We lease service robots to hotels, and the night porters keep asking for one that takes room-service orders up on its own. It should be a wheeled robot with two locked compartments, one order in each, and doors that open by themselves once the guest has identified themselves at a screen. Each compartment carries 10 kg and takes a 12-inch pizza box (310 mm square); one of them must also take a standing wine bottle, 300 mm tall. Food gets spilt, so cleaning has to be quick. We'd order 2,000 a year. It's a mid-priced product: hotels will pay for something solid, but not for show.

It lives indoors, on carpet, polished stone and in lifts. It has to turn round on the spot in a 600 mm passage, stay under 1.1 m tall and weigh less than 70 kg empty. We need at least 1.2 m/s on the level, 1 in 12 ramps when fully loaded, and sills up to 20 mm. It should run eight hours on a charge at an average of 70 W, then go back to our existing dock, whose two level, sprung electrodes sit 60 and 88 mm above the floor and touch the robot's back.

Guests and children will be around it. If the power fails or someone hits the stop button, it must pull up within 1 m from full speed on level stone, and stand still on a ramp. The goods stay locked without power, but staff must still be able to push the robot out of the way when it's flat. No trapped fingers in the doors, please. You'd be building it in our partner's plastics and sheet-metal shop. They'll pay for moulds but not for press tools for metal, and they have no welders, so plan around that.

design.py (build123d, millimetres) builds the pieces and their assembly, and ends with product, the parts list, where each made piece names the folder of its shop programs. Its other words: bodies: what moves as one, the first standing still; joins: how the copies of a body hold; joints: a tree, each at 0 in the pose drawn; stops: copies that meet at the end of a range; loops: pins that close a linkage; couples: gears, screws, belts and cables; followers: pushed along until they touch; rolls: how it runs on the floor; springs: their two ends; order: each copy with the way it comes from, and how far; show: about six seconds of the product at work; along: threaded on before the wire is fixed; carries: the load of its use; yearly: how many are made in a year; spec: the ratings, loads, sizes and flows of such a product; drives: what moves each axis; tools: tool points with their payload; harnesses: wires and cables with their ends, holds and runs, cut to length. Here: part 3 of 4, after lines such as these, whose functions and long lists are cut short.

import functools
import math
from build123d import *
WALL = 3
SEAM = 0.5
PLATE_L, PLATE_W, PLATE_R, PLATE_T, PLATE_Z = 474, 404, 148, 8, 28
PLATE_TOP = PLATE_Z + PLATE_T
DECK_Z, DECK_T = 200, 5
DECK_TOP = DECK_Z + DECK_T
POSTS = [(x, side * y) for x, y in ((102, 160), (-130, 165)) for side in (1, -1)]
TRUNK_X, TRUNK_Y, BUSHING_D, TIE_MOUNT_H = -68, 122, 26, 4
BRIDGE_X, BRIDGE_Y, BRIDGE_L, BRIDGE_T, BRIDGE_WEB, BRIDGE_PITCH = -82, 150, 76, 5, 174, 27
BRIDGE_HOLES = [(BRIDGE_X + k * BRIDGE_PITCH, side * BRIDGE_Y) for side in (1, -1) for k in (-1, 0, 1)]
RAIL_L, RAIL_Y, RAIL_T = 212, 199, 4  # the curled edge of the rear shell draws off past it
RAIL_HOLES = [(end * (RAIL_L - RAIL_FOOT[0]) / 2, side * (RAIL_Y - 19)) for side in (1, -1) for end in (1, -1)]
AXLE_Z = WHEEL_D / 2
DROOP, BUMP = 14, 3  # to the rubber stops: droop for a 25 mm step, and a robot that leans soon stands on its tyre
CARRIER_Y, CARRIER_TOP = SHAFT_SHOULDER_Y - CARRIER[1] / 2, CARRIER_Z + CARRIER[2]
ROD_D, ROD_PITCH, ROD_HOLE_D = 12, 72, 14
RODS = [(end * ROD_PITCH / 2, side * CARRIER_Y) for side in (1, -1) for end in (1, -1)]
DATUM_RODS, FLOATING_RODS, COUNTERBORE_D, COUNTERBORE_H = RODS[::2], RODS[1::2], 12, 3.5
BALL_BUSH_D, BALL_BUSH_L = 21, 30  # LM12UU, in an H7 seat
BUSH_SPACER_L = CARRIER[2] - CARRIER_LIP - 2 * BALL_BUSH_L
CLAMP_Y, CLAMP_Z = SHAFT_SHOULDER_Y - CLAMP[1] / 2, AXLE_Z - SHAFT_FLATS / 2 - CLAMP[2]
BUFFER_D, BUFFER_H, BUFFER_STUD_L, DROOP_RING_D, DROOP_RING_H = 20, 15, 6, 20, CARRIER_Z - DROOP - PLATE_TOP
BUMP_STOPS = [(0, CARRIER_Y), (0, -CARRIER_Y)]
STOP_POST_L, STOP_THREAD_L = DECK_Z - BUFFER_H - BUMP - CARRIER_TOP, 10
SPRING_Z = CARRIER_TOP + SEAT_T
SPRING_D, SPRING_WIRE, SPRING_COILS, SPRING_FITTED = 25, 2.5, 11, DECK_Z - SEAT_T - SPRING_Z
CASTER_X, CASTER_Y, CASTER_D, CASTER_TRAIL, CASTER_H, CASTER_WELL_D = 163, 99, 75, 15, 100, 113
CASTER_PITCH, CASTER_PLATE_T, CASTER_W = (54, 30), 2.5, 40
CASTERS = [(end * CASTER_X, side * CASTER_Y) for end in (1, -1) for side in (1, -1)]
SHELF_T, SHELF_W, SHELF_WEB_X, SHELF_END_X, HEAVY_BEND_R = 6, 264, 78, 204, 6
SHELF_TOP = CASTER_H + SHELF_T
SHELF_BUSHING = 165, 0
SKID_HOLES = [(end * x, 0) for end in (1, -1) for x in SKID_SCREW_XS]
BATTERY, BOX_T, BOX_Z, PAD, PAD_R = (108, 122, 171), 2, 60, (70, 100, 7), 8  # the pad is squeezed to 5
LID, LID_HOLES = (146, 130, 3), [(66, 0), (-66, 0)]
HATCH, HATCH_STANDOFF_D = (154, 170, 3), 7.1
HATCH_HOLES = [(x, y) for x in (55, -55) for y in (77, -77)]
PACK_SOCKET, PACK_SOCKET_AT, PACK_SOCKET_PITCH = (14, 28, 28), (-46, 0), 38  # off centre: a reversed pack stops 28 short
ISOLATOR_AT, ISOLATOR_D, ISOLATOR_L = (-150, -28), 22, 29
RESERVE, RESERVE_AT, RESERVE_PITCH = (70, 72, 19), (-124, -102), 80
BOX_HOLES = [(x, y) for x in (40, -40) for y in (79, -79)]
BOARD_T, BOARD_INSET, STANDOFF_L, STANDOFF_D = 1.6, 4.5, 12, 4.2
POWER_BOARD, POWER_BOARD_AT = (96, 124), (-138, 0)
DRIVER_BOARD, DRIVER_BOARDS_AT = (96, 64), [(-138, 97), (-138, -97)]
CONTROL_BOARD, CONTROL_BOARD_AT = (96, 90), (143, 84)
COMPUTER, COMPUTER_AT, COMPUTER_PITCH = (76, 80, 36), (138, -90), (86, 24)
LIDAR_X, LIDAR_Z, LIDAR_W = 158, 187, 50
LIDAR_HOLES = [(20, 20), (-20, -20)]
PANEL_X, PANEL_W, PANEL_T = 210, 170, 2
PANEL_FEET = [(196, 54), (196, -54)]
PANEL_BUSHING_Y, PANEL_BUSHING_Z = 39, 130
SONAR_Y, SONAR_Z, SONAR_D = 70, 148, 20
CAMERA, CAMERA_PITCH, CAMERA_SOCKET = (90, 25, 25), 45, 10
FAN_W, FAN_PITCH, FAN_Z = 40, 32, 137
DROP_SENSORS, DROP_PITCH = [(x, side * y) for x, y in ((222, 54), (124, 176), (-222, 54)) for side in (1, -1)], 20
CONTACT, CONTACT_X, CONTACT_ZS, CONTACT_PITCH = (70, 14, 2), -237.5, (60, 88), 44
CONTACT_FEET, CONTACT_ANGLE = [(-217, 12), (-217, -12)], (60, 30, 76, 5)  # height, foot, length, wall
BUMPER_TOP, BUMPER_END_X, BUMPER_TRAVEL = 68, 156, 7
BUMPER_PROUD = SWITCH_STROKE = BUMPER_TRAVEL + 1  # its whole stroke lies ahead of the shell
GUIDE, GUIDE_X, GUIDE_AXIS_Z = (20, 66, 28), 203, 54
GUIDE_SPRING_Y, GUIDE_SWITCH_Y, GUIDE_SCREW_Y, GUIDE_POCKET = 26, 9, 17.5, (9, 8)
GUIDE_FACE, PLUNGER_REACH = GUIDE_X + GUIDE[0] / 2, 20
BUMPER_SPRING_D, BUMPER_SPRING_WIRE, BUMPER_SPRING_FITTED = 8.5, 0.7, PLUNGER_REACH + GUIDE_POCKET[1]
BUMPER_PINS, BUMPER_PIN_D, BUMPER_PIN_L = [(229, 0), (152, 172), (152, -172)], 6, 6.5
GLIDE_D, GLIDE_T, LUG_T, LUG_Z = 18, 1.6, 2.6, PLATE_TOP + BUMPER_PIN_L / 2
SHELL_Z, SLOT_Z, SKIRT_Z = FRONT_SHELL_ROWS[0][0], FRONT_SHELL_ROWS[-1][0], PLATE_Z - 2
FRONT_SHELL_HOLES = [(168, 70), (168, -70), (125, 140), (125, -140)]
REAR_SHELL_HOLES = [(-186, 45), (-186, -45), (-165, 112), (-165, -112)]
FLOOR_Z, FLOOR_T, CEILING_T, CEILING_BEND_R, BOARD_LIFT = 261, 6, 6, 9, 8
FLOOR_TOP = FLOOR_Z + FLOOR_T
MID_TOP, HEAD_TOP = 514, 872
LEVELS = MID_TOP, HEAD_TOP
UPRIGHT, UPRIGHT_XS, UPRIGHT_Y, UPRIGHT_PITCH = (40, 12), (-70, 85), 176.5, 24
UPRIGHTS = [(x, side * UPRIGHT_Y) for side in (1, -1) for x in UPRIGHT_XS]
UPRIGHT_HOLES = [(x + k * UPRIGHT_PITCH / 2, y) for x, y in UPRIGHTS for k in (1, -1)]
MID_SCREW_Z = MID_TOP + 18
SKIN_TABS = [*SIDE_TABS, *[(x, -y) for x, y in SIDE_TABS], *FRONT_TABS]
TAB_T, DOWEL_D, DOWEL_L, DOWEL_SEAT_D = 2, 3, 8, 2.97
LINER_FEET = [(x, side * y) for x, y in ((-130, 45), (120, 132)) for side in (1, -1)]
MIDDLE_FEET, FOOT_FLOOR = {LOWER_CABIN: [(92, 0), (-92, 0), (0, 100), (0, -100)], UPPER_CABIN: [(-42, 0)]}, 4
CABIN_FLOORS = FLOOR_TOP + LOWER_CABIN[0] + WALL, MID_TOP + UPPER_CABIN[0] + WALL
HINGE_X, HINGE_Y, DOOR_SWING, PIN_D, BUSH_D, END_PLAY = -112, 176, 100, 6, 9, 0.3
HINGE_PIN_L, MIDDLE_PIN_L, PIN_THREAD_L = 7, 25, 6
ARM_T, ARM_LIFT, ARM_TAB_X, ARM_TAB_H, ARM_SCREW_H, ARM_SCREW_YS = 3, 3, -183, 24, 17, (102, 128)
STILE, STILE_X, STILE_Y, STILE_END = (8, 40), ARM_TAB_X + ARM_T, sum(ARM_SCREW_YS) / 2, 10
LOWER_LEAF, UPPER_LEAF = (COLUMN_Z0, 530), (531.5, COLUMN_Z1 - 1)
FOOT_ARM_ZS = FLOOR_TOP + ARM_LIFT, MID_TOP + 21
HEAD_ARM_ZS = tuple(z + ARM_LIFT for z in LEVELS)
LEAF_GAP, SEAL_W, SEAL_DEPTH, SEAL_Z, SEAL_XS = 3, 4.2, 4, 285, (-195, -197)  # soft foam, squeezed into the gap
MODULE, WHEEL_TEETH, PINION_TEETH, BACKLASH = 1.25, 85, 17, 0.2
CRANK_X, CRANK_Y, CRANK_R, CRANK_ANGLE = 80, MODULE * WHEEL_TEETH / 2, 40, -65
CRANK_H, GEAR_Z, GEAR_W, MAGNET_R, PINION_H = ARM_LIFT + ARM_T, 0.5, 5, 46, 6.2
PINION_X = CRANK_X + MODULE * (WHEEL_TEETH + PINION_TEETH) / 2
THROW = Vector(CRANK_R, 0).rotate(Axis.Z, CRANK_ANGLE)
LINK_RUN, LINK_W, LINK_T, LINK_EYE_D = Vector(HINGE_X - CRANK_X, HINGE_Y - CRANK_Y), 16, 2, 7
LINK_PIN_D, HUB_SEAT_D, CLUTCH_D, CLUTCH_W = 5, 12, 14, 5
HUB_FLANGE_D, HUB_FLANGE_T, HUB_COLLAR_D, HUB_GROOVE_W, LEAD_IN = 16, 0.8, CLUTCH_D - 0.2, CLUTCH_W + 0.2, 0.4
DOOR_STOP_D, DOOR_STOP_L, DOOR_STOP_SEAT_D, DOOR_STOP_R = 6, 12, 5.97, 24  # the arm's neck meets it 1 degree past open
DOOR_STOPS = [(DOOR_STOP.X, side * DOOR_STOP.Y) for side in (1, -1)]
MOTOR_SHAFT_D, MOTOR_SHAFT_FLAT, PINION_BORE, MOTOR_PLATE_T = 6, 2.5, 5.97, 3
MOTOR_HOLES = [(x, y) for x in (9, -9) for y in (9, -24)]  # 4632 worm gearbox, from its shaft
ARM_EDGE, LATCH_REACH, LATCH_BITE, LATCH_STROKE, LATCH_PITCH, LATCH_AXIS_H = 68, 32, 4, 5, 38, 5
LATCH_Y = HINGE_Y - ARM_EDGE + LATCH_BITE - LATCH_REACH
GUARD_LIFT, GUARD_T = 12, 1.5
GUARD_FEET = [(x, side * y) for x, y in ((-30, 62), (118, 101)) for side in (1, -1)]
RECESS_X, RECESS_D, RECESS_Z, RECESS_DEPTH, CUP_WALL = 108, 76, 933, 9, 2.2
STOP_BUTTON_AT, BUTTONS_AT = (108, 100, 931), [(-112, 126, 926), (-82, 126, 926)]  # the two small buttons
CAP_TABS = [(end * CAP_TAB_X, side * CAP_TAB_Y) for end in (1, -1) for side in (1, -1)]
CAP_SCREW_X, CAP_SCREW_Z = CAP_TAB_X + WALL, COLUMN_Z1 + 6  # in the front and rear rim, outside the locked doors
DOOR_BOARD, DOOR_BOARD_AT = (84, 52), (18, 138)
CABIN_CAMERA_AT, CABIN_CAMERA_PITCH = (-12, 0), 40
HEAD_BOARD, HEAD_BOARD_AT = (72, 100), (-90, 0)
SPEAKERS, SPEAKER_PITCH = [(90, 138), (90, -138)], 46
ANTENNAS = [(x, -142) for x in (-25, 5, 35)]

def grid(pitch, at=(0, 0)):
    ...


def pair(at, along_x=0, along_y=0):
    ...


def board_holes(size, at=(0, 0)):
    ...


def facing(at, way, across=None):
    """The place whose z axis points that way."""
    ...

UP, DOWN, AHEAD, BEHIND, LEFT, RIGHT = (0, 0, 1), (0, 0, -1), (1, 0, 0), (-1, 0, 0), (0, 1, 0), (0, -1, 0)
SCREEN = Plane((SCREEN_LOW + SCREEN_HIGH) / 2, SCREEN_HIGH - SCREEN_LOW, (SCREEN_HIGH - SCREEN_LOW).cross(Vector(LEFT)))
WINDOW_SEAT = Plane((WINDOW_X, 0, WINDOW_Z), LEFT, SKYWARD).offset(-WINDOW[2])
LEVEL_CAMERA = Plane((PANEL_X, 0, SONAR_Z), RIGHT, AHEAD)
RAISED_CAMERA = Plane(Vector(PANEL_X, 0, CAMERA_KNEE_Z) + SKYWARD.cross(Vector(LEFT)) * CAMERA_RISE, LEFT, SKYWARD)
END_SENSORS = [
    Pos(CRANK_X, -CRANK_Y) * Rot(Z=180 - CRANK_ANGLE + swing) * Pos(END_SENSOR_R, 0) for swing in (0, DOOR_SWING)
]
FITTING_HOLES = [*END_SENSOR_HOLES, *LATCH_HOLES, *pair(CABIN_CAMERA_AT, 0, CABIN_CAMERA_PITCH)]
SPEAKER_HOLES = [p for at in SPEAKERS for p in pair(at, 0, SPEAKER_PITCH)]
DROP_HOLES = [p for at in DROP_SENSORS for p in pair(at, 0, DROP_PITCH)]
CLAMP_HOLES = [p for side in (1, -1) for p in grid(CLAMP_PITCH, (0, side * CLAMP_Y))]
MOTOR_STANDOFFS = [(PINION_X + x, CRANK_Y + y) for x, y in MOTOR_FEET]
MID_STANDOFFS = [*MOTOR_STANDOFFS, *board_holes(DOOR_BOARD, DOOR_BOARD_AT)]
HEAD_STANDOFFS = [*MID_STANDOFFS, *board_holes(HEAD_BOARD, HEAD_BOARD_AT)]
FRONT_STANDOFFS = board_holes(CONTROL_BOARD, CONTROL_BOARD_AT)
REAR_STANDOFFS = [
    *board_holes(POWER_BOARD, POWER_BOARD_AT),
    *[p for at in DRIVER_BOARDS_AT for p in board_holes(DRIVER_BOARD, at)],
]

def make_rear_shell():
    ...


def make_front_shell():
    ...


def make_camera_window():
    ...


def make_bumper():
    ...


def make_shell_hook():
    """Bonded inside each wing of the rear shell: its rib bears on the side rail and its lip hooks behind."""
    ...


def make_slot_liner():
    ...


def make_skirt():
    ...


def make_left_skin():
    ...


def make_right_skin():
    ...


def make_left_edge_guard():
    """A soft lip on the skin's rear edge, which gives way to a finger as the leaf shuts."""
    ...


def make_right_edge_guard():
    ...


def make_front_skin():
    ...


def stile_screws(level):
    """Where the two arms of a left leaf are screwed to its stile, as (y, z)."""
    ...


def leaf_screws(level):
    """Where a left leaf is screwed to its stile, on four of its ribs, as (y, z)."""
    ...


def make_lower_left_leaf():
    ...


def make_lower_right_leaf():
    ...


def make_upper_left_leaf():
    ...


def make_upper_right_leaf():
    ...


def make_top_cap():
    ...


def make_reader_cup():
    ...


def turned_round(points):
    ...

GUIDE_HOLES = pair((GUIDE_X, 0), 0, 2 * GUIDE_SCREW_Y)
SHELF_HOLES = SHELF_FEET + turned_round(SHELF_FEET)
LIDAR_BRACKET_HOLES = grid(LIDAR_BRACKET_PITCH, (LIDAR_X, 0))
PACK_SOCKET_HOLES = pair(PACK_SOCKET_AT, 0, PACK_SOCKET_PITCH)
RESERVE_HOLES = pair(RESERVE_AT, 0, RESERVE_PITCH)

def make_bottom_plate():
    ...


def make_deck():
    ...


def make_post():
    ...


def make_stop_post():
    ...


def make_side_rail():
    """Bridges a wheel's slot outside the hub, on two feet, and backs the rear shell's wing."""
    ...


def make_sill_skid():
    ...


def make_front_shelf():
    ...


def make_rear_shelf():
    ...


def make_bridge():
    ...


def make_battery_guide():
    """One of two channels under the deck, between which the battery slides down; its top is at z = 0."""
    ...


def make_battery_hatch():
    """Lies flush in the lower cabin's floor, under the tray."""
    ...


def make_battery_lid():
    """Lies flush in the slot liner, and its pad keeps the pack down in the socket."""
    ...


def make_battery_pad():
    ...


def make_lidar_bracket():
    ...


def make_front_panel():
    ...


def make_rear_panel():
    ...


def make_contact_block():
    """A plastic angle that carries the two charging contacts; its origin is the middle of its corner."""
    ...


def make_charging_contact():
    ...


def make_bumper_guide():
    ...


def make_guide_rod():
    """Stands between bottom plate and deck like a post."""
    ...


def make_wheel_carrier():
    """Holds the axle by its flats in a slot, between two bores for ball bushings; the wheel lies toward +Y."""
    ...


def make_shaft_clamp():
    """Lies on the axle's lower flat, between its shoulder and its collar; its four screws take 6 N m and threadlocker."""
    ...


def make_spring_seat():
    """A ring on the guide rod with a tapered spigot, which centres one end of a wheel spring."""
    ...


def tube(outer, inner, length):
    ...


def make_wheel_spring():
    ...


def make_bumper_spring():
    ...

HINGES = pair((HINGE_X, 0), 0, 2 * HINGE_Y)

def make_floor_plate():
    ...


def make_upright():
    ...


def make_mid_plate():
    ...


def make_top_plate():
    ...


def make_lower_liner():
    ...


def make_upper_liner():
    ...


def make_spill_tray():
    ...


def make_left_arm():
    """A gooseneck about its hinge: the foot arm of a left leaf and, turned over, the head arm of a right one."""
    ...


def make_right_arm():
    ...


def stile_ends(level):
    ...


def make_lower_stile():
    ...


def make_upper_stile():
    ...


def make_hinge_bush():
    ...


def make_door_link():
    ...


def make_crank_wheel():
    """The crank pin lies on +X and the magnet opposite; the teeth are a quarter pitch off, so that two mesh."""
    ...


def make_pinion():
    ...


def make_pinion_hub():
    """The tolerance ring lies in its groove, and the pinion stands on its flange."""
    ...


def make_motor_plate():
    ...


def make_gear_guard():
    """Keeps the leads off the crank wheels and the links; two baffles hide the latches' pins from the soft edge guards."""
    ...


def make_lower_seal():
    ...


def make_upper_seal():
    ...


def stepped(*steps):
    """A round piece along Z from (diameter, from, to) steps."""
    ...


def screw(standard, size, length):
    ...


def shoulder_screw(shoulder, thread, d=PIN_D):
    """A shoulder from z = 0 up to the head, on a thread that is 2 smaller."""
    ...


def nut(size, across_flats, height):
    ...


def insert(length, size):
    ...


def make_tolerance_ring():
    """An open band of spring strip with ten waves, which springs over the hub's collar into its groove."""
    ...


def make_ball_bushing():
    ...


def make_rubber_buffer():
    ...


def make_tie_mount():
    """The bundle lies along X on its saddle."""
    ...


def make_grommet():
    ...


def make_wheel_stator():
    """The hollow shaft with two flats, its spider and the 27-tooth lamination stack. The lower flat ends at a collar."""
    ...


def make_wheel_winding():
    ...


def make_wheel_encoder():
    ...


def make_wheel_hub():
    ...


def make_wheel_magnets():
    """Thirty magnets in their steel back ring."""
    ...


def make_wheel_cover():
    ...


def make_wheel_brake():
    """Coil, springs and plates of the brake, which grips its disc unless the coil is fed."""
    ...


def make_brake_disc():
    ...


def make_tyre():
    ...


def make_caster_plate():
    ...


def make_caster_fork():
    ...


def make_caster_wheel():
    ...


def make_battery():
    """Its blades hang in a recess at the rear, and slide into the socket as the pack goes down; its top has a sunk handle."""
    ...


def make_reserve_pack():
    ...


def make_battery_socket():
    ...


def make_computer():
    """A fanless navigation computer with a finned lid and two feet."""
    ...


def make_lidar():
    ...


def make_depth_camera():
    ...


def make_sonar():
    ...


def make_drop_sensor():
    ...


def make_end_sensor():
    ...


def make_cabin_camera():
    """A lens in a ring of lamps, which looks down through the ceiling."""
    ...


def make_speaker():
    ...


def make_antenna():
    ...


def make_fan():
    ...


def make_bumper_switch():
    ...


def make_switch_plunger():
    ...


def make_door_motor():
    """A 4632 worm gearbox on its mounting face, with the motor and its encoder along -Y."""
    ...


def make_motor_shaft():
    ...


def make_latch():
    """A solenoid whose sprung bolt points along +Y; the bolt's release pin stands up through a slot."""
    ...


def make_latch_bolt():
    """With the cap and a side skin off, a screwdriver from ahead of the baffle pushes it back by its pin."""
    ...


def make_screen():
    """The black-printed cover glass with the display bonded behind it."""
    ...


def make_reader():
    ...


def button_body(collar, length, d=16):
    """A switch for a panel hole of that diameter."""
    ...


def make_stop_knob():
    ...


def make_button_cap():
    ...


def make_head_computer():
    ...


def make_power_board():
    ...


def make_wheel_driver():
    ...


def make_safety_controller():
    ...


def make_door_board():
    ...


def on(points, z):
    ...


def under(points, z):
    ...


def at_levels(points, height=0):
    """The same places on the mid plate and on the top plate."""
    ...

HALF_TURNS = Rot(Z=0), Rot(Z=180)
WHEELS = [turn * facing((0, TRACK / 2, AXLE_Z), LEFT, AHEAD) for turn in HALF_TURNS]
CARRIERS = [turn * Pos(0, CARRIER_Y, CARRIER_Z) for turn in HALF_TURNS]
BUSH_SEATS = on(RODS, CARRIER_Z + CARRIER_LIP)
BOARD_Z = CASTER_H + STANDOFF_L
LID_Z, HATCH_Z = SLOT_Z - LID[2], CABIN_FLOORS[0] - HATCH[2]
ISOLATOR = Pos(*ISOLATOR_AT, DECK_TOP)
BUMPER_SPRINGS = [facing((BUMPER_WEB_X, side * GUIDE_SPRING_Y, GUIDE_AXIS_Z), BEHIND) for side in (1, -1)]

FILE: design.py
GLIDES = on(BUMPER_PINS, PLATE_TOP) + on(BUMPER_PINS, PLATE_TOP + BUMPER_PIN_L - GLIDE_T)
BUMPER_SWITCHES = [facing((GUIDE_FACE, side * GUIDE_SWITCH_Y, GUIDE_AXIS_Z), AHEAD, UP) for side in (1, -1)]
SONARS = [turn * facing((PANEL_X, y, SONAR_Z), AHEAD, UP) for turn in HALF_TURNS for y in (SONAR_Y, -SONAR_Y)]
CAMERAS = [LEVEL_CAMERA.location, RAISED_CAMERA.location]
FAN = facing((PANEL_T - PANEL_X, 0, FAN_Z), AHEAD, LEFT)
CONTACTS = [facing((CONTACT_X - CONTACT[2], 0, z), AHEAD, LEFT) for z in CONTACT_ZS]
STUDS = [contact * place for contact in CONTACTS for place in on(pair((0, 0), CONTACT_PITCH), 0)]
TERMINALS = [STUDS[k] * Pos(Z=CONTACT[2] + CONTACT_ANGLE[3] + 3.2) for k in (3, 1)]
BUSHINGS = [
    *on(pair((TRUNK_X, 0), 0, 2 * TRUNK_Y), DECK_TOP),
    Pos(*SHELF_BUSHING, SHELF_TOP),
    facing((-PANEL_X, -PANEL_BUSHING_Y, PANEL_BUSHING_Z), BEHIND),
]
FOOT_ARMS = {side: [Pos(HINGE_X, side * HINGE_Y, z) for z in FOOT_ARM_ZS] for side in (1, -1)}
HEAD_ARMS = {side: [facing((HINGE_X, side * HINGE_Y, z + ARM_T), DOWN, AHEAD) for z in HEAD_ARM_ZS] for side in (1, -1)}
LEAVES = [(level, side) for level in (0, 1) for side in (1, -1)]
BUSHES = [Pos(HINGE_X, side * HINGE_Y, zs[level]) for level, side in LEAVES for zs in (FOOT_ARM_ZS, HEAD_ARM_ZS)]
# A right leaf's stile is the left one's, turned over
STILES = [
    facing((STILE_X + STILE[0] / 2, side * STILE_Y, stile_ends(level)[side < 0]), (0, 0, side), AHEAD) for level, side in LEAVES
]
STILE_SCREWS = [facing((ARM_TAB_X, side * y, z), BEHIND) for level, side in LEAVES for y, z in stile_screws(level)]
LEAF_SCREWS = [facing((STILE_X + STILE[0], side * y, z), AHEAD) for level, side in LEAVES for y, z in leaf_screws(level)]
CAP_SCREWS = [facing((math.copysign(CAP_SCREW_X, x), y, CAP_SCREW_Z), (x, 0, 0)) for x, y in CAP_TABS]
CRANKS = [Pos(CRANK_X, side * CRANK_Y, LEVELS[level]) * Rot(Z=side * CRANK_ANGLE) for level, side in LEAVES]
CRANK_PINS = [Pos(CRANK_X + THROW.X, side * (CRANK_Y + THROW.Y), LEVELS[level] + CRANK_H) for level, side in LEAVES]
ARM_PINS = [Pos(HINGE_X + THROW.X, side * (HINGE_Y + THROW.Y), LEVELS[level] + CRANK_H) for level, side in LEAVES]
LINK_ANGLE = math.degrees(math.atan2(LINK_RUN.Y, LINK_RUN.X))
LINKS = [pin * Pos(Z=0.1) * Rot(Z=side * LINK_ANGLE) for pin, (_, side) in zip(CRANK_PINS, LEAVES)]
LINK_EYES = [link * Pos(X=x) for link in LINKS for x in (0, LINK_RUN.length)]
DOOR_RATIO = WHEEL_TEETH / PINION_TEETH
PINION_TURN = Rot(Z=-DOOR_RATIO * (CRANK_ANGLE + 90 / WHEEL_TEETH))
PINIONS = [place * PINION_TURN for place in at_levels([(PINION_X, CRANK_Y)], GEAR_Z)]
MOTORS = at_levels([(PINION_X, CRANK_Y)], BOARD_LIFT + MOTOR_PLATE_T)
LATCHES = [Pos(HINGE_X, 0, z) * turn * Pos(Y=LATCH_Y) for z in LEVELS for turn in HALF_TURNS]
BOLTS = [latch * facing((0, 0, LATCH_AXIS_H), LEFT, UP) for latch in LATCHES]
MID_SCREWS = [
    facing((x, math.copysign(UPRIGHT_Y - UPRIGHT[1] / 2 - CEILING_T, y), MID_SCREW_Z), (0, -y, 0)) for x, y in UPRIGHTS
]
READER = Pos(RECESS_X, 0, RECESS_Z - RECESS_DEPTH)

BUTTONS = [Pos(*at) for at in (STOP_BUTTON_AT, *BUTTONS_AT)]

# Tie mounts: the copy that each sticks to, its point, its normal and the way that the bundle runs.
CHANNEL_Y, RISER_X, RISER_ZS = BATTERY[1] / 2 + SEAM + BOX_T, UPRIGHT_XS[0] + UPRIGHT[0] / 2, (320, 400, 480, 600, 720, 840)
TIE_MOUNTS = {}
for k, (name, side) in enumerate((("left", 1), ("right", -1))):
    channel, outward = f"Battery guide-{k + 1}", (0, side, 0)
    TIE_MOUNTS[f"{name} rear"] = channel, (-40, side * CHANNEL_Y, 168), outward, AHEAD
    TIE_MOUNTS[f"{name} front"] = channel, (30, side * CHANNEL_Y, 168), outward, AHEAD
    TIE_MOUNTS[f"{name} wheel"] = channel, (-40, side * CHANNEL_Y, 148), outward, BEHIND
    for z in RISER_ZS:
        TIE_MOUNTS[f"{name} {z}"] = f"Upright-{2 * k + 1}", (RISER_X, side * UPRIGHT_Y, z), AHEAD, UP
ON_GUARDS = {
    "middle": (30, 28, RIGHT), "sensors": (50, -68, (1, -2, 0)), "motor": (92, 42, (1, -2, 0)),
    "left latch": (-22, 82, RIGHT), "right latch": (-8, -56, (-1, -1, 0)),
}
ON_ONE_GUARD = (
    {"camera": (-20, -88, RIGHT)},
    {"left speaker": (2, 92, AHEAD), "right speaker": (12, -78, AHEAD), "stop": (45, 66, AHEAD), "reader": (18, -4, AHEAD)},
)
for k, level in enumerate(("Mid", "Top")):
    for name, (x, y, along) in (ON_GUARDS | ON_ONE_GUARD[k]).items():
        TIE_MOUNTS[f"{level} {name}"] = f"Gear guard-{k + 1}", (x, y, LEVELS[k] + GUARD_LIFT + GUARD_T), UP, along
TIE_MOUNTS["rear sonar"] = "Deck-1", (-176, 0, DECK_Z), DOWN, RIGHT
TIE_MOUNTS["lidar"] = "Deck-1", (88, -48, DECK_Z), DOWN, (1, 2, 0)
TIE_MOUNTS["front sonar"] = "Lidar bracket-1", (166, -8, LIDAR_Z - PANEL_T), DOWN, RIGHT
TIE_MOUNTS["head"] = "Top plate-1", (-42, 152, HEAD_TOP), UP, RIGHT
TIE_MOUNTS["data"] = "Top plate-1", (-48, -146, HEAD_TOP), UP, LEFT
TIE_MOUNTS["network"] = "Battery guide-2", (12, -CHANNEL_Y, 181), RIGHT, BEHIND
TIE_MOUNTS["display"] = "Gear guard-2", (-46, -90, HEAD_TOP + GUARD_LIFT + GUARD_T), UP, LEFT
TIE_MOUNTS["side drop"] = "Deck-1", (122, -100, DECK_Z), DOWN, LEFT
TIE_MOUNTS["across"] = "Lidar bracket-1", (146, 0, LIDAR_Z - PANEL_T), DOWN, LEFT
TIE_MOUNTS["rear drops"] = "Rear panel-1", (-PANEL_X, 42, 128), BEHIND, UP
TIE_MOUNTS["supply"] = "Rear shelf-1", (-SHELF_WEB_X, 6, 86), AHEAD, UP
TIE_MOUNTS["gauge"] = "Rear shelf-1", (-SHELF_WEB_X, -12, 86), AHEAD, UP
TIE_MOUNTS["low"] = "Bumper guide-1", (GUIDE_X, 0, PLATE_TOP + GUIDE[2]), UP, AHEAD

# Each kind of screw by its job: standard, size, length and places.
# Machine screws, pivot screws and studs carry a locking patch, which the standards' names leave out
SCREWS = {
    "Post screw": ("ISO10642", 6, 20, under(POSTS + DATUM_RODS, PLATE_Z)),
    "Rod screw": ("ISO7380", 6, 16, under(FLOATING_RODS, PLATE_Z + COUNTERBORE_H)),
    "Rail screw": ("ISO7380", 5, 12, on(RAIL_HOLES, PLATE_TOP + RAIL_T)),
    "Skid screw": ("TAPPING", 4.2, 19, on(SKID_HOLES, PLATE_TOP)),
    "Shelf screw": ("ISO10642", 6, 16, under(SHELF_HOLES, PLATE_Z)),
    "Caster screw": ("ISO7380", 5, 8, under([p for at in CASTERS for p in grid(CASTER_PITCH, at)], CASTER_H - CASTER_PLATE_T)),
    "Clamp screw": ("ISO4762", 6, 25, under(CLAMP_HOLES, CLAMP_Z)),
    "Deck screw": ("ISO7380", 6, 25, on(POSTS + RODS, DECK_TOP)),
    "Stop post screw": ("ISO7380", 6, 12, on(BUMP_STOPS, DECK_TOP)),
    "Bridge screw": ("ISO7380", 5, 10, under(BRIDGE_HOLES, DECK_Z)),
    "Box screw": ("ISO7380", 4, 8, under(BOX_HOLES, DECK_Z - BOX_T)),
    "Socket screw": ("ISO7380", 3, 8, on(PACK_SOCKET_HOLES, PLATE_TOP + 2)),
    "Reserve screw": ("ISO7380", 3, 8, under(RESERVE_HOLES, DECK_Z - 3)),
    "Lid screw": ("ISO10642", 4, 10, on(LID_HOLES, SLOT_Z)),
    "Hatch screw": ("ISO10642", 4, 10, on(HATCH_HOLES, CABIN_FLOORS[0])),
    "Lidar screw": ("ISO7380", 3, 6, [Pos(X=LIDAR_X) * p for p in under(LIDAR_HOLES, LIDAR_Z - PANEL_T)]),
    "Lidar bracket screw": ("ISO7380", 3, 6, under(LIDAR_BRACKET_HOLES, DECK_Z - PANEL_T)),
    "Panel screw": ("ISO7380", 4, 8, on(PANEL_FEET + turned_round(PANEL_FEET), SHELF_TOP + PANEL_T)),
    "Computer screw": ("ISO7380", 4, 6, on(grid(COMPUTER_PITCH, COMPUTER_AT), SHELF_TOP + 2)),
    "Camera screw": ("ISO7380", 3, 6, [c * p for c in CAMERAS for p in under(pair((0, 0), CAMERA_PITCH), -PANEL_T)]),
    "Fan screw": ("ISO7380", 3, 16, [FAN * p for p in under(grid((FAN_PITCH, FAN_PITCH)), -PANEL_T)]),
    "Board screw": ("ISO7380", 3, 6, on(FRONT_STANDOFFS + REAR_STANDOFFS, BOARD_Z + BOARD_T)),
    "Guide screw": ("ISO10642", 4, 40, under(GUIDE_HOLES, PLATE_Z)),
    "Block screw": ("ISO7380", 4, 10, on(CONTACT_FEET, PLATE_TOP + CONTACT_ANGLE[3])),
    "Drop sensor screw": ("ISO7380", 3, 8, on(DROP_HOLES, PLATE_TOP + 3)),
    "Shell screw": ("ISO7380", 4, 16, on(FRONT_SHELL_HOLES + REAR_SHELL_HOLES, SLOT_Z)),
    "Floor screw": ("ISO10642", 5, 12, on(BRIDGE_HOLES, FLOOR_TOP)),
    "Upright screw": ("ISO10642", 5, 16, under(UPRIGHT_HOLES, FLOOR_Z)),
    "Mid plate screw": ("ISO7380", 5, 16, MID_SCREWS),
    "Top plate screw": ("ISO7380", 5, 16, on(UPRIGHT_HOLES, HEAD_TOP)),
    "Liner screw": ("ISO7380", 4, 10, on(LINER_FEET, FLOOR_TOP + FOOT_FLOOR) + on(LINER_FEET, MID_TOP + FOOT_FLOOR)),
    "Motor screw": ("ISO10642", 3, 8, [motor * p for motor in MOTORS for p in under(MOTOR_HOLES, -MOTOR_PLATE_T)]),
    "Motor plate screw": ("ISO7380", 3, 8, at_levels(MOTOR_STANDOFFS, BOARD_LIFT + MOTOR_PLATE_T)),
    "Fitting screw": ("ISO7380", 3, 8, at_levels(FITTING_HOLES, 2)),
    "Door board screw": ("ISO7380", 3, 6, at_levels(board_holes(DOOR_BOARD, DOOR_BOARD_AT), BOARD_LIFT + BOARD_T)),
    "Head board screw": ("ISO7380", 3, 6, on(board_holes(HEAD_BOARD, HEAD_BOARD_AT), HEAD_TOP + BOARD_LIFT + BOARD_T)),
    "Guard screw": ("ISO7380", 3, 6, at_levels(GUARD_FEET, GUARD_LIFT + GUARD_T)),
    "Speaker screw": ("ISO7380", 3, 8, on(SPEAKER_HOLES, HEAD_TOP + 2)),
    "Stile screw": ("ISO7380", 5, 10, STILE_SCREWS),
    "Leaf screw": ("TAPPING", 4.2, 19, LEAF_SCREWS),
    "Skin screw": ("ISO7380", 4, 8, on(SKIN_TABS, HEAD_TOP + TAB_T)),
    "Cap screw": ("ISO7380", 4, 10, CAP_SCREWS),  # with a security pin in the socket
}


def copies(piece, places):
    return [place * piece for place in places]


def screws(job):
    return copies(screw(*SCREWS[job][:3]), SCREWS[job][3])


def shifted(places, *heights):
    return [place * Pos(Z=z) for place in places for z in heights]


if __name__ == "__main__":
    assembly = Compound(children=[
        Pos(Z=PLATE_Z) * make_bottom_plate(),  # Bottom plate-1
        Pos(Z=SKIRT_Z) * make_skirt(),  # Skirt-1
        Pos(Z=DECK_Z) * make_deck(),  # Deck-1
        *copies(make_post(), [place * Rot(Z=30) for place in on(POSTS, PLATE_TOP)]),  # Post
        Location() * make_front_shelf(),  # Front shelf-1
        Rot(Z=180) * make_rear_shelf(),  # Rear shelf-1
        *copies(make_caster_plate(), on(CASTERS, 0)),  # Caster plate
        *copies(make_caster_fork(), on(CASTERS, 0)),  # Caster fork
        *copies(make_caster_wheel(), [facing((x - CASTER_TRAIL, y, CASTER_D / 2), LEFT) for x, y in CASTERS]),  # Caster wheel
        *copies(make_sill_skid(), HALF_TURNS),  # Sill skid
        *copies(make_side_rail(), HALF_TURNS),  # Side rail
        *copies(make_guide_rod(), on(RODS, PLATE_TOP)),  # Guide rod
        *copies(tube(DROOP_RING_D, ROD_D - 0.2, DROOP_RING_H), on(RODS, PLATE_TOP)),  # Droop buffer
        *copies(make_wheel_carrier(), CARRIERS),  # Wheel carrier
        *copies(make_ball_bushing(), shifted(BUSH_SEATS, 0, BALL_BUSH_L + BUSH_SPACER_L)),  # Ball bushing
        *copies(tube(BALL_BUSH_D - 0.2, 16, BUSH_SPACER_L), shifted(BUSH_SEATS, BALL_BUSH_L)),  # Bushing spacer
        *copies(make_shaft_clamp(), on(pair((0, 0), 0, 2 * CLAMP_Y), CLAMP_Z)),  # Shaft clamp
        *copies(make_spring_seat(), on(RODS, CARRIER_TOP) + under(RODS, DECK_Z)),  # Spring seat
        *copies(make_wheel_spring(), on(RODS, SPRING_Z)),  # Wheel spring
        *copies(make_stop_post(), under(BUMP_STOPS, DECK_Z)),  # Stop post
        *copies(make_rubber_buffer(), under(BUMP_STOPS, DECK_Z - STOP_POST_L)),  # Rubber buffer
        *copies(make_wheel_stator(), WHEELS),  # Wheel stator
        *copies(make_wheel_winding(), WHEELS),  # Wheel winding
        *copies(make_wheel_encoder(), shifted(WHEELS, 1)),  # Wheel encoder
        *copies(tube(25.9, 17, 10), shifted(WHEELS, -19, 8)),  # Wheel bearing inner
        *copies(tube(35, 26, 10), shifted(WHEELS, -19, 8)),  # Wheel bearing outer
        *copies(tube(28, 15.8, 4), shifted(WHEELS, -24)),  # Wheel seal
        *copies(make_wheel_hub(), WHEELS),  # Wheel hub
        *copies(make_wheel_magnets(), WHEELS),  # Wheel magnets
        *copies(make_wheel_cover(), WHEELS),  # Wheel cover
        *copies(make_wheel_brake(), WHEELS),  # Wheel brake
        *copies(make_brake_disc(), WHEELS),  # Brake disc
        *copies(make_tyre(), WHEELS),  # Tyre
        *copies(make_battery_guide(), shifted(HALF_TURNS, DECK_Z)),  # Battery guide
        Pos(Z=PLATE_TOP) * make_battery(),  # Battery-1
        Pos(*PACK_SOCKET_AT, PLATE_TOP) * make_battery_socket(),  # Battery socket-1
        *copies(tube(HATCH_STANDOFF_D, 4, LID_Z - DECK_Z), on(LID_HOLES, DECK_Z)),  # Lid standoff
        Pos(Z=LID_Z) * make_battery_lid(),  # Battery lid-1
        Pos(Z=LID_Z - PAD[2]) * make_battery_pad(),  # Battery pad-1
        *copies(tube(HATCH_STANDOFF_D, 4, HATCH_Z - FLOOR_Z), on(HATCH_HOLES, FLOOR_Z)),  # Hatch standoff
        Pos(Z=HATCH_Z) * make_battery_hatch(),  # Battery hatch-1
        ISOLATOR * button_body(2, ISOLATOR_L, ISOLATOR_D),  # Isolator-1
        ISOLATOR * make_button_cap(),  # Isolator cap-1
        ISOLATOR * Pos(Z=-DECK_T - 3) * nut(ISOLATOR_D, 25, 3),  # Isolator nut-1
        facing((*RESERVE_AT, DECK_Z), DOWN, AHEAD) * make_reserve_pack(),  # Reserve pack-1
        Pos(LIDAR_X, 0, LIDAR_Z) * make_lidar_bracket(),  # Lidar bracket-1
        Pos(LIDAR_X, 0, LIDAR_Z) * make_lidar(),  # Lidar-1
        Location() * make_front_panel(),  # Front panel-1
        Rot(Z=180) * make_rear_panel(),  # Rear panel-1
        *copies(make_depth_camera(), CAMERAS),  # Depth camera
        *copies(make_sonar(), SONARS),  # Sonar
        *copies(nut(12, 16, 4), shifted(SONARS, -PANEL_T - 4)),  # Sonar nut
        FAN * make_fan(),  # Fan-1
        *copies(nut(3, 5.5, 2.4), [FAN * place for place in on(grid((FAN_PITCH, FAN_PITCH)), 10)]),  # Fan nut
        *copies(make_drop_sensor(), on(DROP_SENSORS, PLATE_TOP)),  # Drop sensor
        Pos(CONTACT_X, 0, PLATE_TOP) * make_contact_block(),  # Contact block-1
        *copies(make_charging_contact(), CONTACTS),  # Charging contact
        *copies(stepped((4, 0, 15)), STUDS),  # Contact stud
        *copies(nut(4, 7, 3.2), shifted(STUDS, CONTACT[2] + CONTACT_ANGLE[3])),  # Contact nut
        *copies(nut(4, 7, 3.2), shifted(TERMINALS, 0.8)),  # Terminal nut
        Pos(GUIDE_X, 0, PLATE_TOP) * make_bumper_guide(),  # Bumper guide-1
        *copies(nut(4, 7, 3.2), on(GUIDE_HOLES, PLATE_TOP + GUIDE[2])),  # Guide nut
        Location() * make_bumper(),  # Bumper-1
        *copies(tube(GLIDE_D, BUMPER_PIN_D + 0.4, GLIDE_T), GLIDES),  # Bumper washer
        *copies(shoulder_screw(BUMPER_PIN_L, 7, BUMPER_PIN_D), on(BUMPER_PINS, PLATE_TOP)),  # Bumper pin
        *copies(make_bumper_spring(), BUMPER_SPRINGS),  # Bumper spring
        *copies(make_bumper_switch(), BUMPER_SWITCHES),  # Bumper switch
        *copies(make_switch_plunger(), BUMPER_SWITCHES),  # Switch plunger
        Pos(*COMPUTER_AT, SHELF_TOP) * make_computer(),  # Navigation computer-1
        Pos(*POWER_BOARD_AT, BOARD_Z) * make_power_board(),  # Power board-1
        *copies(make_wheel_driver(), on(DRIVER_BOARDS_AT, BOARD_Z)),  # Wheel driver
        Pos(*CONTROL_BOARD_AT, BOARD_Z) * make_safety_controller(),  # Safety controller-1
        *copies(tube(STANDOFF_D, 3, STANDOFF_L), on(FRONT_STANDOFFS + REAR_STANDOFFS, CASTER_H)),  # Shelf standoff
        *copies(make_grommet(), BUSHINGS),  # Grommet
        *copies(make_bridge(), [Pos(X=BRIDGE_X) * turn * Pos(0, BRIDGE_Y, DECK_TOP) for turn in HALF_TURNS]),  # Bridge
        Location() * make_front_shell(),  # Front shell-1
        WINDOW_SEAT.location * make_camera_window(),  # Camera window-1
        Location() * make_rear_shell(),  # Rear shell-1
        *copies(make_shell_hook(), HALF_TURNS),  # Shell hook
        Location() * make_slot_liner(),  # Slot liner-1
        Pos(Z=FLOOR_Z) * make_floor_plate(),  # Floor plate-1
        *copies(stepped((DOWEL_D, 0, DOWEL_L)), on(SKIN_TABS, FLOOR_TOP - DOWEL_L / 2)),  # Skin dowel
        *copies(make_upright(), on(UPRIGHTS, FLOOR_TOP)),  # Upright
        Pos(Z=MID_TOP) * make_mid_plate(),  # Mid plate-1
        Pos(Z=HEAD_TOP) * make_top_plate(),  # Top plate-1
        *copies(tube(STANDOFF_D, 3, BOARD_LIFT + CEILING_T), on(MID_STANDOFFS, MID_TOP - CEILING_T)),  # Mid standoff
        *copies(tube(STANDOFF_D, 3, BOARD_LIFT + CEILING_T), on(HEAD_STANDOFFS, HEAD_TOP - CEILING_T)),  # Top standoff
        Pos(Z=FLOOR_TOP) * make_lower_liner(),  # Lower liner-1
        Pos(Z=MID_TOP) * make_upper_liner(),  # Upper liner-1
        *copies(make_spill_tray(), [Pos(Z=z) for z in CABIN_FLOORS]),  # Spill tray
        Location() * make_lower_left_leaf(),  # Lower left leaf-1
        Location() * make_lower_right_leaf(),  # Lower right leaf-1
        Location() * make_upper_left_leaf(),  # Upper left leaf-1
        Location() * make_upper_right_leaf(),  # Upper right leaf-1
        Pos(SEAL_XS[0], (LEAF_GAP - SEAL_W) / 2, SEAL_Z + SEAM) * make_lower_seal(),  # Lower seal-1
        Pos(SEAL_XS[1], (LEAF_GAP - SEAL_W) / 2, UPPER_LEAF[0] + SEAM) * make_upper_seal(),  # Upper seal-1
        *copies(make_left_arm(), FOOT_ARMS[1] + HEAD_ARMS[-1]),  # Left arm
        *copies(make_right_arm(), FOOT_ARMS[-1] + HEAD_ARMS[1]),  # Right arm
        *copies(make_lower_stile(), STILES[:2]),  # Lower stile
        *copies(make_upper_stile(), STILES[2:]),  # Upper stile
        *copies(stepped((DOOR_STOP_D, 0, DOOR_STOP_L)), at_levels(DOOR_STOPS, -CEILING_T)),  # Door stop
        *copies(make_hinge_bush(), BUSHES),  # Hinge bush
        *copies(shoulder_screw(HINGE_PIN_L, PIN_THREAD_L), on(HINGES, FLOOR_TOP) + on(HINGES, HEAD_TOP)),  # Hinge pin
        *copies(shoulder_screw(MIDDLE_PIN_L, PIN_THREAD_L), on(HINGES, MID_TOP)),  # Middle hinge pin
        *copies(tube(10, PIN_D + 0.2, 11), on(HINGES, MID_TOP + CRANK_H)),  # Hinge spacer
        *copies(make_crank_wheel(), CRANKS),  # Crank wheel
        *copies(shoulder_screw(CRANK_H + END_PLAY, PIN_THREAD_L), CRANKS),  # Crank axle
        *copies(insert(5, 3), CRANK_PINS),  # Crank insert
        *copies(stepped((6, 0, 3)), [crank * Pos(-MAGNET_R, 0, GEAR_Z + GEAR_W - 3) for crank in CRANKS[1::2]]),  # Magnet
        *copies(make_door_link(), LINKS),  # Door link
        *copies(tube(LINK_EYE_D + 0.08, LINK_PIN_D + 0.15, LINK_T), LINK_EYES),  # Link bush
        *copies(shoulder_screw(LINK_T + END_PLAY, ARM_T, LINK_PIN_D), CRANK_PINS + ARM_PINS),  # Link pin
        *copies(make_pinion(), shifted(PINIONS, HUB_FLANGE_T)),  # Pinion
        *copies(make_tolerance_ring(), shifted(PINIONS, HUB_FLANGE_T + 0.1)),  # Tolerance ring
        *copies(make_pinion_hub(), PINIONS),  # Pinion hub
        *copies(make_motor_plate(), shifted(MOTORS, -MOTOR_PLATE_T)),  # Motor plate
        *copies(make_door_motor(), MOTORS),  # Door motor
        *copies(make_motor_shaft(), [place * PINION_TURN for place in MOTORS]),  # Motor shaft
        *copies(tube(STANDOFF_D, 3, GUARD_LIFT + CEILING_T), at_levels(GUARD_FEET, -CEILING_T)),  # Guard standoff
        *copies(make_gear_guard(), at_levels([(0, 0)], GUARD_LIFT)),  # Gear guard
        *copies(make_latch(), LATCHES),  # Latch
        *copies(make_latch_bolt(), BOLTS),  # Latch bolt
        *copies(make_end_sensor(), [Pos(Z=z) * place for z in LEVELS for place in END_SENSORS]),  # End sensor
        *copies(make_cabin_camera(), at_levels([CABIN_CAMERA_AT])),  # Cabin camera
        *copies(make_door_board(), at_levels([DOOR_BOARD_AT], BOARD_LIFT)),  # Door board
        Pos(*HEAD_BOARD_AT, HEAD_TOP + BOARD_LIFT) * make_head_computer(),  # Display computer-1
        *copies(make_speaker(), on(SPEAKERS, HEAD_TOP)),  # Speaker
        *copies(make_antenna(), on(ANTENNAS, HEAD_TOP)),  # Antenna
        Location() * make_left_skin(),  # Left skin-1
        Location() * make_right_skin(),  # Right skin-1
        Location() * make_front_skin(),  # Front skin-1
        Location() * make_left_edge_guard(),  # Left edge guard-1
        Location() * make_right_edge_guard(),  # Right edge guard-1
        Location() * make_top_cap(),  # Top cap-1
        SCREEN.location * make_screen(),  # Screen-1
        Pos(RECESS_X, 0, RECESS_Z) * make_reader_cup(),  # Reader cup-1
        READER * make_reader(),  # Fingerprint reader-1
        READER * Pos(Z=-CUP_WALL - 3) * nut(25, 28, 3),  # Reader nut-1
        BUTTONS[0] * button_body(3.5, 26),  # Stop button-1
        BUTTONS[0] * make_stop_knob(),  # Stop knob-1
        BUTTONS[1] * button_body(2, 18),  # Push button-1
        BUTTONS[1] * make_button_cap(),  # Button cap-1
        BUTTONS[2] * button_body(2, 18),  # Release button-1
        BUTTONS[2] * make_button_cap(),  # Release cap-1
        *copies(nut(16, 19, 3), shifted(BUTTONS, -WALL - 3)),  # Button nut
        *copies(make_tie_mount(), [facing(*mount[1:]) for mount in TIE_MOUNTS.values()]),  # Tie mount
        *screws("Post screw"),  # Post screw
        *screws("Rod screw"),  # Rod screw
        *screws("Rail screw"),  # Rail screw
        *screws("Skid screw"),  # Skid screw
        *screws("Shelf screw"),  # Shelf screw
        *screws("Caster screw"),  # Caster screw
        *screws("Clamp screw"),  # Clamp screw
        *screws("Deck screw"),  # Deck screw
        *screws("Stop post screw"),  # Stop post screw
        *screws("Bridge screw"),  # Bridge screw
        *screws("Box screw"),  # Box screw
        *screws("Socket screw"),  # Socket screw
        *screws("Reserve screw"),  # Reserve screw
        *screws("Lid screw"),  # Lid screw
        *screws("Hatch screw"),  # Hatch screw
        *screws("Lidar screw"),  # Lidar screw
        *screws("Lidar bracket screw"),  # Lidar bracket screw
        *screws("Panel screw"),  # Panel screw
        *screws("Computer screw"),  # Computer screw
        *screws("Camera screw"),  # Camera screw
        *screws("Fan screw"),  # Fan screw
        *screws("Board screw"),  # Board screw

        *screws("Guide screw"),  # Guide screw
        *screws("Block screw"),  # Block screw
        *screws("Drop sensor screw"),  # Drop sensor screw
        *screws("Shell screw"),  # Shell screw
        *screws("Floor screw"),  # Floor screw
        *screws("Upright screw"),  # Upright screw
        *screws("Mid plate screw"),  # Mid plate screw
        *screws("Top plate screw"),  # Top plate screw
        *screws("Liner screw"),  # Liner screw
        *screws("Motor screw"),  # Motor screw
        *screws("Motor plate screw"),  # Motor plate screw
        *screws("Fitting screw"),  # Fitting screw
        *screws("Door board screw"),  # Door board screw
        *screws("Head board screw"),  # Head board screw
        *screws("Guard screw"),  # Guard screw
        *screws("Speaker screw"),  # Speaker screw
        *screws("Stile screw"),  # Stile screw
        *screws("Leaf screw"),  # Leaf screw
        *screws("Skin screw"),  # Skin screw
        *screws("Cap screw"),  # Cap screw
    ])


# ---------------------------------------------------------------- Pieces

WHITE, SILVER, ZINC, STEEL = "#f4f3f0 plastic", "#aeb1b6 paint", "zinc steel", "mild steel S235"
MADE = {
    (STEEL, ZINC): [
        "Deck", "Front shelf", "Rear shelf", "Bridge", "Battery guide", "Side rail", "Lidar bracket",
        "Front panel", "Rear panel", "Door link", "Motor plate", "Gear guard",
    ],
    ("structural steel S355", ZINC): ["Left arm", "Right arm"],
    ("steel C45", ZINC): ["Shaft clamp"],
    ("hardened shaft steel", "steel"): ["Guide rod"],
    ("aluminium 5052-H32", "aluminium"): ["Mid plate", "Top plate", "Battery hatch"],
    (STEEL, "#85888d paint"): ["Battery lid"],
    (STEEL, "black paint"): ["Bottom plate", "Floor plate"],
    ("free-cutting steel 11SMnPb30", ZINC): ["Post", "Stop post"],
    ("spring steel", "blackened steel"): ["Wheel spring", "Bumper spring"],
    ("aluminium 6061-T6", "aluminium"): ["Wheel carrier", "Upright", "Lower stile", "Upper stile"],
    ("brass C360", "brass"): ["Pinion", "Pinion hub"],
    ("copper", "nickel"): ["Charging contact"],
    ("acetal (POM)", "white plastic"): ["Spring seat", "Hinge bush", "Crank wheel"],
    ("acetal (POM)", "black plastic"): ["Sill skid"],
    ("PA6", "white plastic"): ["Bumper guide"],
    ("ABS", WHITE): [
        "Left skin", "Right skin", "Front skin",
        "Lower left leaf", "Lower right leaf", "Upper left leaf", "Upper right leaf",
    ],
    ("PC-ABS", WHITE): ["Top cap"],
    ("ABS", SILVER): ["Front shell", "Rear shell"],
    ("ABS", "#85888d plastic"): ["Bumper", "Slot liner", "Shell hook"],
    ("ABS", "#d5d7da plastic"): ["Lower liner", "Upper liner"],
    ("PP", "#5c6066 plastic"): ["Spill tray"],
    ("PC", "#26231f plastic"): ["Reader cup"],
    ("PC-ABS V0", "black plastic"): ["Contact block"],
    ("acrylic", "black plastic"): ["Camera window"],
    ("rubber EPDM", "black rubber"): ["Skirt"],
    ("rubber EPDM", "#f4f3f0 rubber"): ["Left edge guard", "Right edge guard"],
    ("foam", "grey rubber"): ["Lower seal", "Upper seal"],
    ("foam", "black rubber"): ["Battery pad"],
    ("FR4", "green plastic"): ["Power board", "Wheel driver", "Safety controller", "Door board"],
}


def bought(what, finish, grams, material=None, threads=()):
    unit = {"bought": what, "finish": finish, "grams": grams}
    return unit | ({"material": material} if material else {}) | ({"threads": list(threads)} if threads else {})


def thread(male, d, pitch, z0, z1, at=(0, 0)):
    return {"male": male, "d": d, "pitch": pitch, "from": [*at, z0], "to": [*at, z1]}


def m3_holes(points, depth):
    return [thread(False, 3, 0.5, 0, depth, at) for at in points]


def shoulder(length, thread_l, grams, d=PIN_D):
    what, pitch = f"stepped pivot screw {d} x {length:g}, M{d - 2} x {thread_l}", {5: 0.5, 6: 0.7}[d]
    return bought(what, "steel", grams, "stainless steel 303", [thread(True, d - 2, pitch, 0, -thread_l)])


def panel_nut(d, height, grams):
    return bought(f"panel nut M{d}x1", "nickel", grams, "brass C360", [thread(False, d, 1, 0, height)])


HUB_MOTOR = (
    "6.5 inch hub servo motor 24 V 150 W, 5.5 N m, 15 peak, Hall sensors, 4096-step encoder, sealed bearings, "
    "spring-applied brake of 5 N m, released by 0.4 A"
)
CASTER = "twin-wheel swivel caster 75 mm, polyurethane, 400 N"
PACK = "lithium-ion battery pack 25.2 V 30 Ah with protection board, thermistor, CAN fuel gauge and blade contacts"
MAIN_SWITCH = "latching battery isolator switch 22 mm, 32 V 30 A, sealed, with leads"
GEARMOTOR = "DC motor 24 V 5 W with 4632 worm gear 100:1, 40 rpm, 0.4 N m, two Hall channels"
LATCH = "solenoid bolt 24 V 6 W held, pulls in with 15 N at 1 A, 5 mm stroke, sprung shut, with flat tongue and release pin"
LIMIT_SWITCH = f"plunger limit switch M8x1, 24 V 1 A, normally closed, trips at 0.3 of {SWITCH_STROKE} mm, with lock nut"
CLUTCH = "open tolerance ring 12 x 14 x 5 of 0.2 strip, slips at 1.1 N m"
STOP = "emergency stop button 16 mm, latching, two normally closed contacts 24 V 3 A"
BUTTON, HELD_BUTTON = (f"{kind} push button 16 mm, 24 V 2 A" for kind in ("latching", "momentary"))
BOUGHT = {
    "Wheel stator": bought(HUB_MOTOR, "steel", 830, "steel C45"),
    "Wheel winding": bought(HUB_MOTOR, "copper", 560, "copper"),
    "Wheel encoder": bought(HUB_MOTOR, "green plastic", 25),
    "Wheel bearing inner": bought(HUB_MOTOR, "steel", 17, "bearing steel 100Cr6"),
    "Wheel bearing outer": bought(HUB_MOTOR, "steel", 22, "bearing steel 100Cr6"),
    "Wheel seal": bought(HUB_MOTOR, "black rubber", 3, "rubber NBR"),
    "Wheel hub": bought(HUB_MOTOR, "black paint", 560, "aluminium A380"),
    "Wheel magnets": bought(HUB_MOTOR, "nickel", 215),
    "Wheel cover": bought(HUB_MOTOR, "aluminium", 235, "aluminium A380"),
    "Wheel brake": bought(HUB_MOTOR, ZINC, 380, "steel C45"),
    "Brake disc": bought(HUB_MOTOR, "black paint", 30),
    "Tyre": bought(HUB_MOTOR, "black rubber", 320, "rubber NR"),
    "Caster plate": bought(CASTER, ZINC, 180, STEEL),
    "Caster fork": bought(CASTER, ZINC, 220, "zinc"),
    "Caster wheel": bought(CASTER, "#303234 plastic", 170, "PA6"),
    "Battery": bought(PACK, "#28508c plastic", 4200),
    "Battery socket": bought("blind-mate blade socket with leads, two 30 A and two data contacts", "black plastic", 22),
    "Isolator": bought(MAIN_SWITCH, "steel", 35, threads=[thread(True, ISOLATOR_D, 1, 0, -12)]),
    "Isolator cap": bought(MAIN_SWITCH, "red plastic", 3),
    "Isolator nut": panel_nut(ISOLATOR_D, 3, 4),
    "Reserve pack": bought("primary battery pack 24 V 1.5 Ah, eight CR123A with PTC protection and lead", "black plastic", 160),
    "Navigation computer": bought("fanless navigation computer 12 V 20 W", "dark grey paint", 380, "aluminium 6063-T6"),
    "Display computer": bought("display computer board 12 V 8 W with 4G, Wi-Fi and lift radio", "green plastic", 110),
    "Lidar": bought("lidar 270 degrees, 10 m, 12 V 3.6 W, Ethernet", "black plastic", 130, threads=m3_holes(LIDAR_HOLES, 7)),
    "Depth camera": bought(
        "stereo depth camera 5 V 2 W, USB-C", "aluminium", 72, threads=m3_holes(pair((0, 0), CAMERA_PITCH), 6)
    ),
    "Sonar": bought("ultrasonic sensor 5 V 0.1 W", "black plastic", 14, threads=[thread(True, 12, 1, 0, -10)]),
    "Sonar nut": panel_nut(12, 4, 4),
    "Fan": bought("fan 40 x 10, 12 V 1 W", "black plastic", 15),
    "Drop sensor": bought("infrared drop sensor 5 V 0.1 W, open collector", "black plastic", 6),
    "End sensor": bought("Hall end sensor 5 V 0.05 W, 3 mT, open collector", "black plastic", 3),
    "Cabin camera": bought("USB camera with ring lamp 5 V 1.5 W", "black plastic", 20),
    "Speaker": bought("boxed speaker 8 ohm 2 W", "black plastic", 28),
    "Antenna": bought("self-adhesive stub antenna with U.FL lead", "black plastic", 12),
    "Screen": bought("7 inch touch display 5 V 3 W, bonded to a printed cover glass", "#0b0b0e plastic", 290, "glass"),
    "Fingerprint reader": bought("fingerprint reader 5 V 0.2 W", "nickel", 25, threads=[thread(True, 25, 1, 0, -15)]),
    "Reader nut": panel_nut(25, 3, 5),
    "Stop button": bought(STOP, "black plastic", 14, threads=[thread(True, 16, 1, 0, -12)]),
    "Stop knob": bought(STOP, "#4a0f0c plastic", 6),
    "Push button": bought(BUTTON, "steel", 12, threads=[thread(True, 16, 1, 0, -12)]),
    "Button cap": bought(BUTTON, "steel", 3),
    "Release button": bought(HELD_BUTTON, "steel", 12, threads=[thread(True, 16, 1, 0, -12)]),
    "Release cap": bought(HELD_BUTTON, "steel", 3),
    "Button nut": panel_nut(16, 3, 3),
    "Bumper switch": bought(LIMIT_SWITCH, "nickel", 9, threads=[thread(True, 8, 1, 0, -24)]),
    "Switch plunger": bought(LIMIT_SWITCH, "steel", 2),
    "Door motor": bought(GEARMOTOR, ZINC, 165, threads=m3_holes(MOTOR_HOLES, 7)),
    "Motor shaft": bought(GEARMOTOR, "steel", 6, "steel C45"),
    "Latch": bought(LATCH, ZINC, 150),
    "Latch bolt": bought(LATCH, "steel", 7, "steel C45"),
    "Bumper pin": shoulder(BUMPER_PIN_L, 7, 4, BUMPER_PIN_D),
    "Bumper washer": bought("nylon washer 6.4 x 18 x 1.6", "white plastic", 0.4, "PA6"),
    "Hinge pin": shoulder(HINGE_PIN_L, PIN_THREAD_L, 4),
    "Middle hinge pin": shoulder(MIDDLE_PIN_L, PIN_THREAD_L, 8),
    "Crank axle": shoulder(CRANK_H + END_PLAY, PIN_THREAD_L, 4),
    "Link pin": shoulder(LINK_T + END_PLAY, ARM_T, 2, LINK_PIN_D),
    "Grommet": bought("push-in grommet for a 26 mm hole, 22 mm bore", "black rubber", 2, "rubber EPDM"),
    "Tolerance ring": bought(CLUTCH, "steel", 0.4, "stainless spring steel 301") | {"flexible": True},
    "Ball bushing": bought("linear ball bushing LM12UU, 12 x 21 x 30, sealed", "steel", 40, "bearing steel 100Cr6"),
    "Bushing spacer": bought(f"nylon spacer 16 x 20.8 x {BUSH_SPACER_L}", "white plastic", 3, "PA6"),
    "Droop buffer": bought(f"rubber ring buffer {ROD_D} x {DROOP_RING_D} x {DROOP_RING_H}", "black rubber", 3, "rubber NR"),
    "Rubber buffer": bought(
        "rubber buffer 20 x 15 with steel stud M6", "black rubber", 10, threads=[thread(True, 6, 1, 0, -BUFFER_STUD_L)]
    ),
    "Hinge spacer": bought("nylon spacer 6.2 x 10 x 11", "white plastic", 0.6, "PA6"),
    "Link bush": bought("polymer plain bearing 5 x 7 x 2", "#d8c56a plastic", 0.1, "acetal (POM)"),
    "Tie mount": bought("self-adhesive cable tie mount 12 x 10", "white plastic", 0.3, "PA6"),
    "Contact stud": {"bought": "STUD M4x15"},
    "Skin dowel": {"bought": f"ISO2338 {DOWEL_D}x{DOWEL_L}"},
    "Door stop": {"bought": f"ISO2338 {DOOR_STOP_D}x{DOOR_STOP_L}"},
    "Guard standoff": {"bought": f"STANDOFF M3x{GUARD_LIFT + CEILING_T}"},
    "Magnet": {"bought": "MAGNET 6x3"},
    "Crank insert": {"bought": "INSERT M3x5"},
    "Lid standoff": {"bought": f"STANDOFF M4x{LID_Z - DECK_Z}"},
    "Hatch standoff": {"bought": f"STANDOFF M4x{HATCH_Z - FLOOR_Z}"},
    "Shelf standoff": {"bought": f"STANDOFF M3x{STANDOFF_L}"},
    "Fan nut": {"bought": "ISO4032 M3"},
    **{name: {"bought": "ISO4032 M4"} for name in ("Contact nut", "Terminal nut", "Guide nut")},
    **{f"{where} standoff": {"bought": f"STANDOFF M3x{BOARD_LIFT + CEILING_T}"} for where in ("Mid", "Top")},
    **{
        job: {"bought": f"{kind} {'' if kind == 'TAPPING' else 'M'}{d}x{length}"}
        for job, (kind, d, length, _) in SCREWS.items()
    },
}
PIECES = {
    name: {"folder": name.lower().replace(" ", "_"), "material": material, "finish": finish}
    for (material, finish), names in MADE.items()
    for name in names
} | BOUGHT

# ---------------------------------------------------------------- Bodies and joints


def numbers(name, count, batch=0):
    """The names of that many copies of a piece; later batches follow on."""
    return [f"{name}-{batch * count + k + 1}" for k in range(count)]


def each(names, number):
    return [f"{name}-{number}" for name in names]


def joint(name, kind, base, at, axis, **more):
    """A joint that moves the body of its own name."""
    return {"name": name, "type": kind, "on": base, "moves": name, "at": list(at), "axis": list(axis), **more}


def wheel_fixed(k):
    names = ["Wheel stator", "Wheel winding", "Wheel encoder", "Wheel brake"]
    return each(names, k + 1) + numbers("Wheel bearing inner", 2, k)


def wheel_turning(k):
    names = ["Wheel hub", "Wheel magnets", "Wheel cover", "Wheel seal", "Brake disc", "Tyre"]
    return each(names, k + 1) + numbers("Wheel bearing outer", 2, k)


def leaf_copies(k):
    """A leaf, its foot arm and its head arm."""
    level, side = LEAVES[k]
    own, other = ("Left", "Right")[::side]
    return [f"{CABINS[level].title()} {own.lower()} leaf-1", f"{own} arm-{level + 1}", f"{other} arm-{level + 3}"]


def stile_copy(k):
    return f"{CABINS[k // 2].title()} stile-{k % 2 + 1}"


SIDES, CABINS = ("left", "right"), ("lower", "upper")
BODIES, JOINTS, JOINS = {"chassis": []}, [], []
STOPS, SPRINGS, LOOPS, COUPLES, FOLLOWERS, DRIVES = [], [], [], [], [], []

for k, side in enumerate(SIDES):
    wheel, switch, motor = f"{side} wheel", f"{side} bumper switch", each(["Wheel stator", "Wheel hub"], k + 1)
    slide, carrier = f"{side} suspension", f"Wheel carrier-{k + 1}"
    BODIES[slide] = [carrier, f"Shaft clamp-{k + 1}", *numbers("Clamp screw", 4, k), *wheel_fixed(k)]
    BODIES[slide] += numbers("Ball bushing", 4, k) + numbers("Bushing spacer", 2, k) + numbers("Spring seat", 2, k)
    BODIES[wheel], BODIES[switch] = wheel_turning(k), [f"Switch plunger-{k + 1}"]
    # A wheel droops only where the floor falls away under it
    JOINTS += [
        joint(slide, "slide", "chassis", (*RODS[2 * k], AXLE_Z), UP, range=[-DROOP, BUMP]),
        joint(wheel, "hinge", slide, WHEELS[k].position, LEFT),
        joint(switch, "slide", "chassis", BUMPER_SWITCHES[k].position, BEHIND, range=[0, SWITCH_STROKE]),
    ]
    STOPS += [
        {"joint": slide, "at": -DROOP, "between": [carrier, f"Droop buffer-{2 * k + 1}"]},
        {"joint": slide, "at": BUMP, "between": [carrier, f"Rubber buffer-{k + 1}"]},
    ]
    for rod in (2 * k, 2 * k + 1):
        foot, head = ([*RODS[rod], z] for z in (SPRING_Z, SPRING_Z + SPRING_FITTED))
        SPRINGS.append({"copy": f"Wheel spring-{rod + 1}", "from": [slide, foot], "to": ["chassis", head]})
        JOINS.append([*each(["Droop buffer", "Guide rod"], rod + 1), "press"])
    seat, pocket = (list((BUMPER_SPRINGS[k] * Pos(Z=z)).position) for z in (0, BUMPER_SPRING_FITTED))
    SPRINGS.append({"copy": f"Bumper spring-{k + 1}", "from": ["bumper", seat], "to": ["chassis", pocket]})
    FOLLOWERS.append({"joint": switch, "between": [f"Switch plunger-{k + 1}", "Bumper-1"], "toward": -1})
    # The wheel drivers cap the motors' 174 rpm at 139, which is 1.2 m/s
    DRIVES.append({"joint": wheel, "by": motor, "rated": 5.5, "peak": 15, "speed": 834, "brake": True})

for k, corner in enumerate(f"{end} {side}" for end in ("front", "rear") for side in SIDES):
    swivel, roll, (x, y) = f"{corner} swivel", f"{corner} caster", CASTERS[k]
    BODIES[swivel], BODIES[roll] = [f"Caster fork-{k + 1}"], [f"Caster wheel-{k + 1}"]
    JOINTS += [
        joint(swivel, "hinge", "chassis", (x, y, CASTER_H - 12), UP),
        joint(roll, "hinge", swivel, (x - CASTER_TRAIL, y, CASTER_D / 2), LEFT),
    ]

BODIES["bumper"] = ["Bumper-1"]
# A knock near one end also swings the bumper about its far pin, by 1.2 degrees at most
JOINTS.append(joint("bumper", "slide", "chassis", (*BUMPER_PINS[0], LUG_Z), BEHIND, range=[0, BUMPER_TRAVEL]))
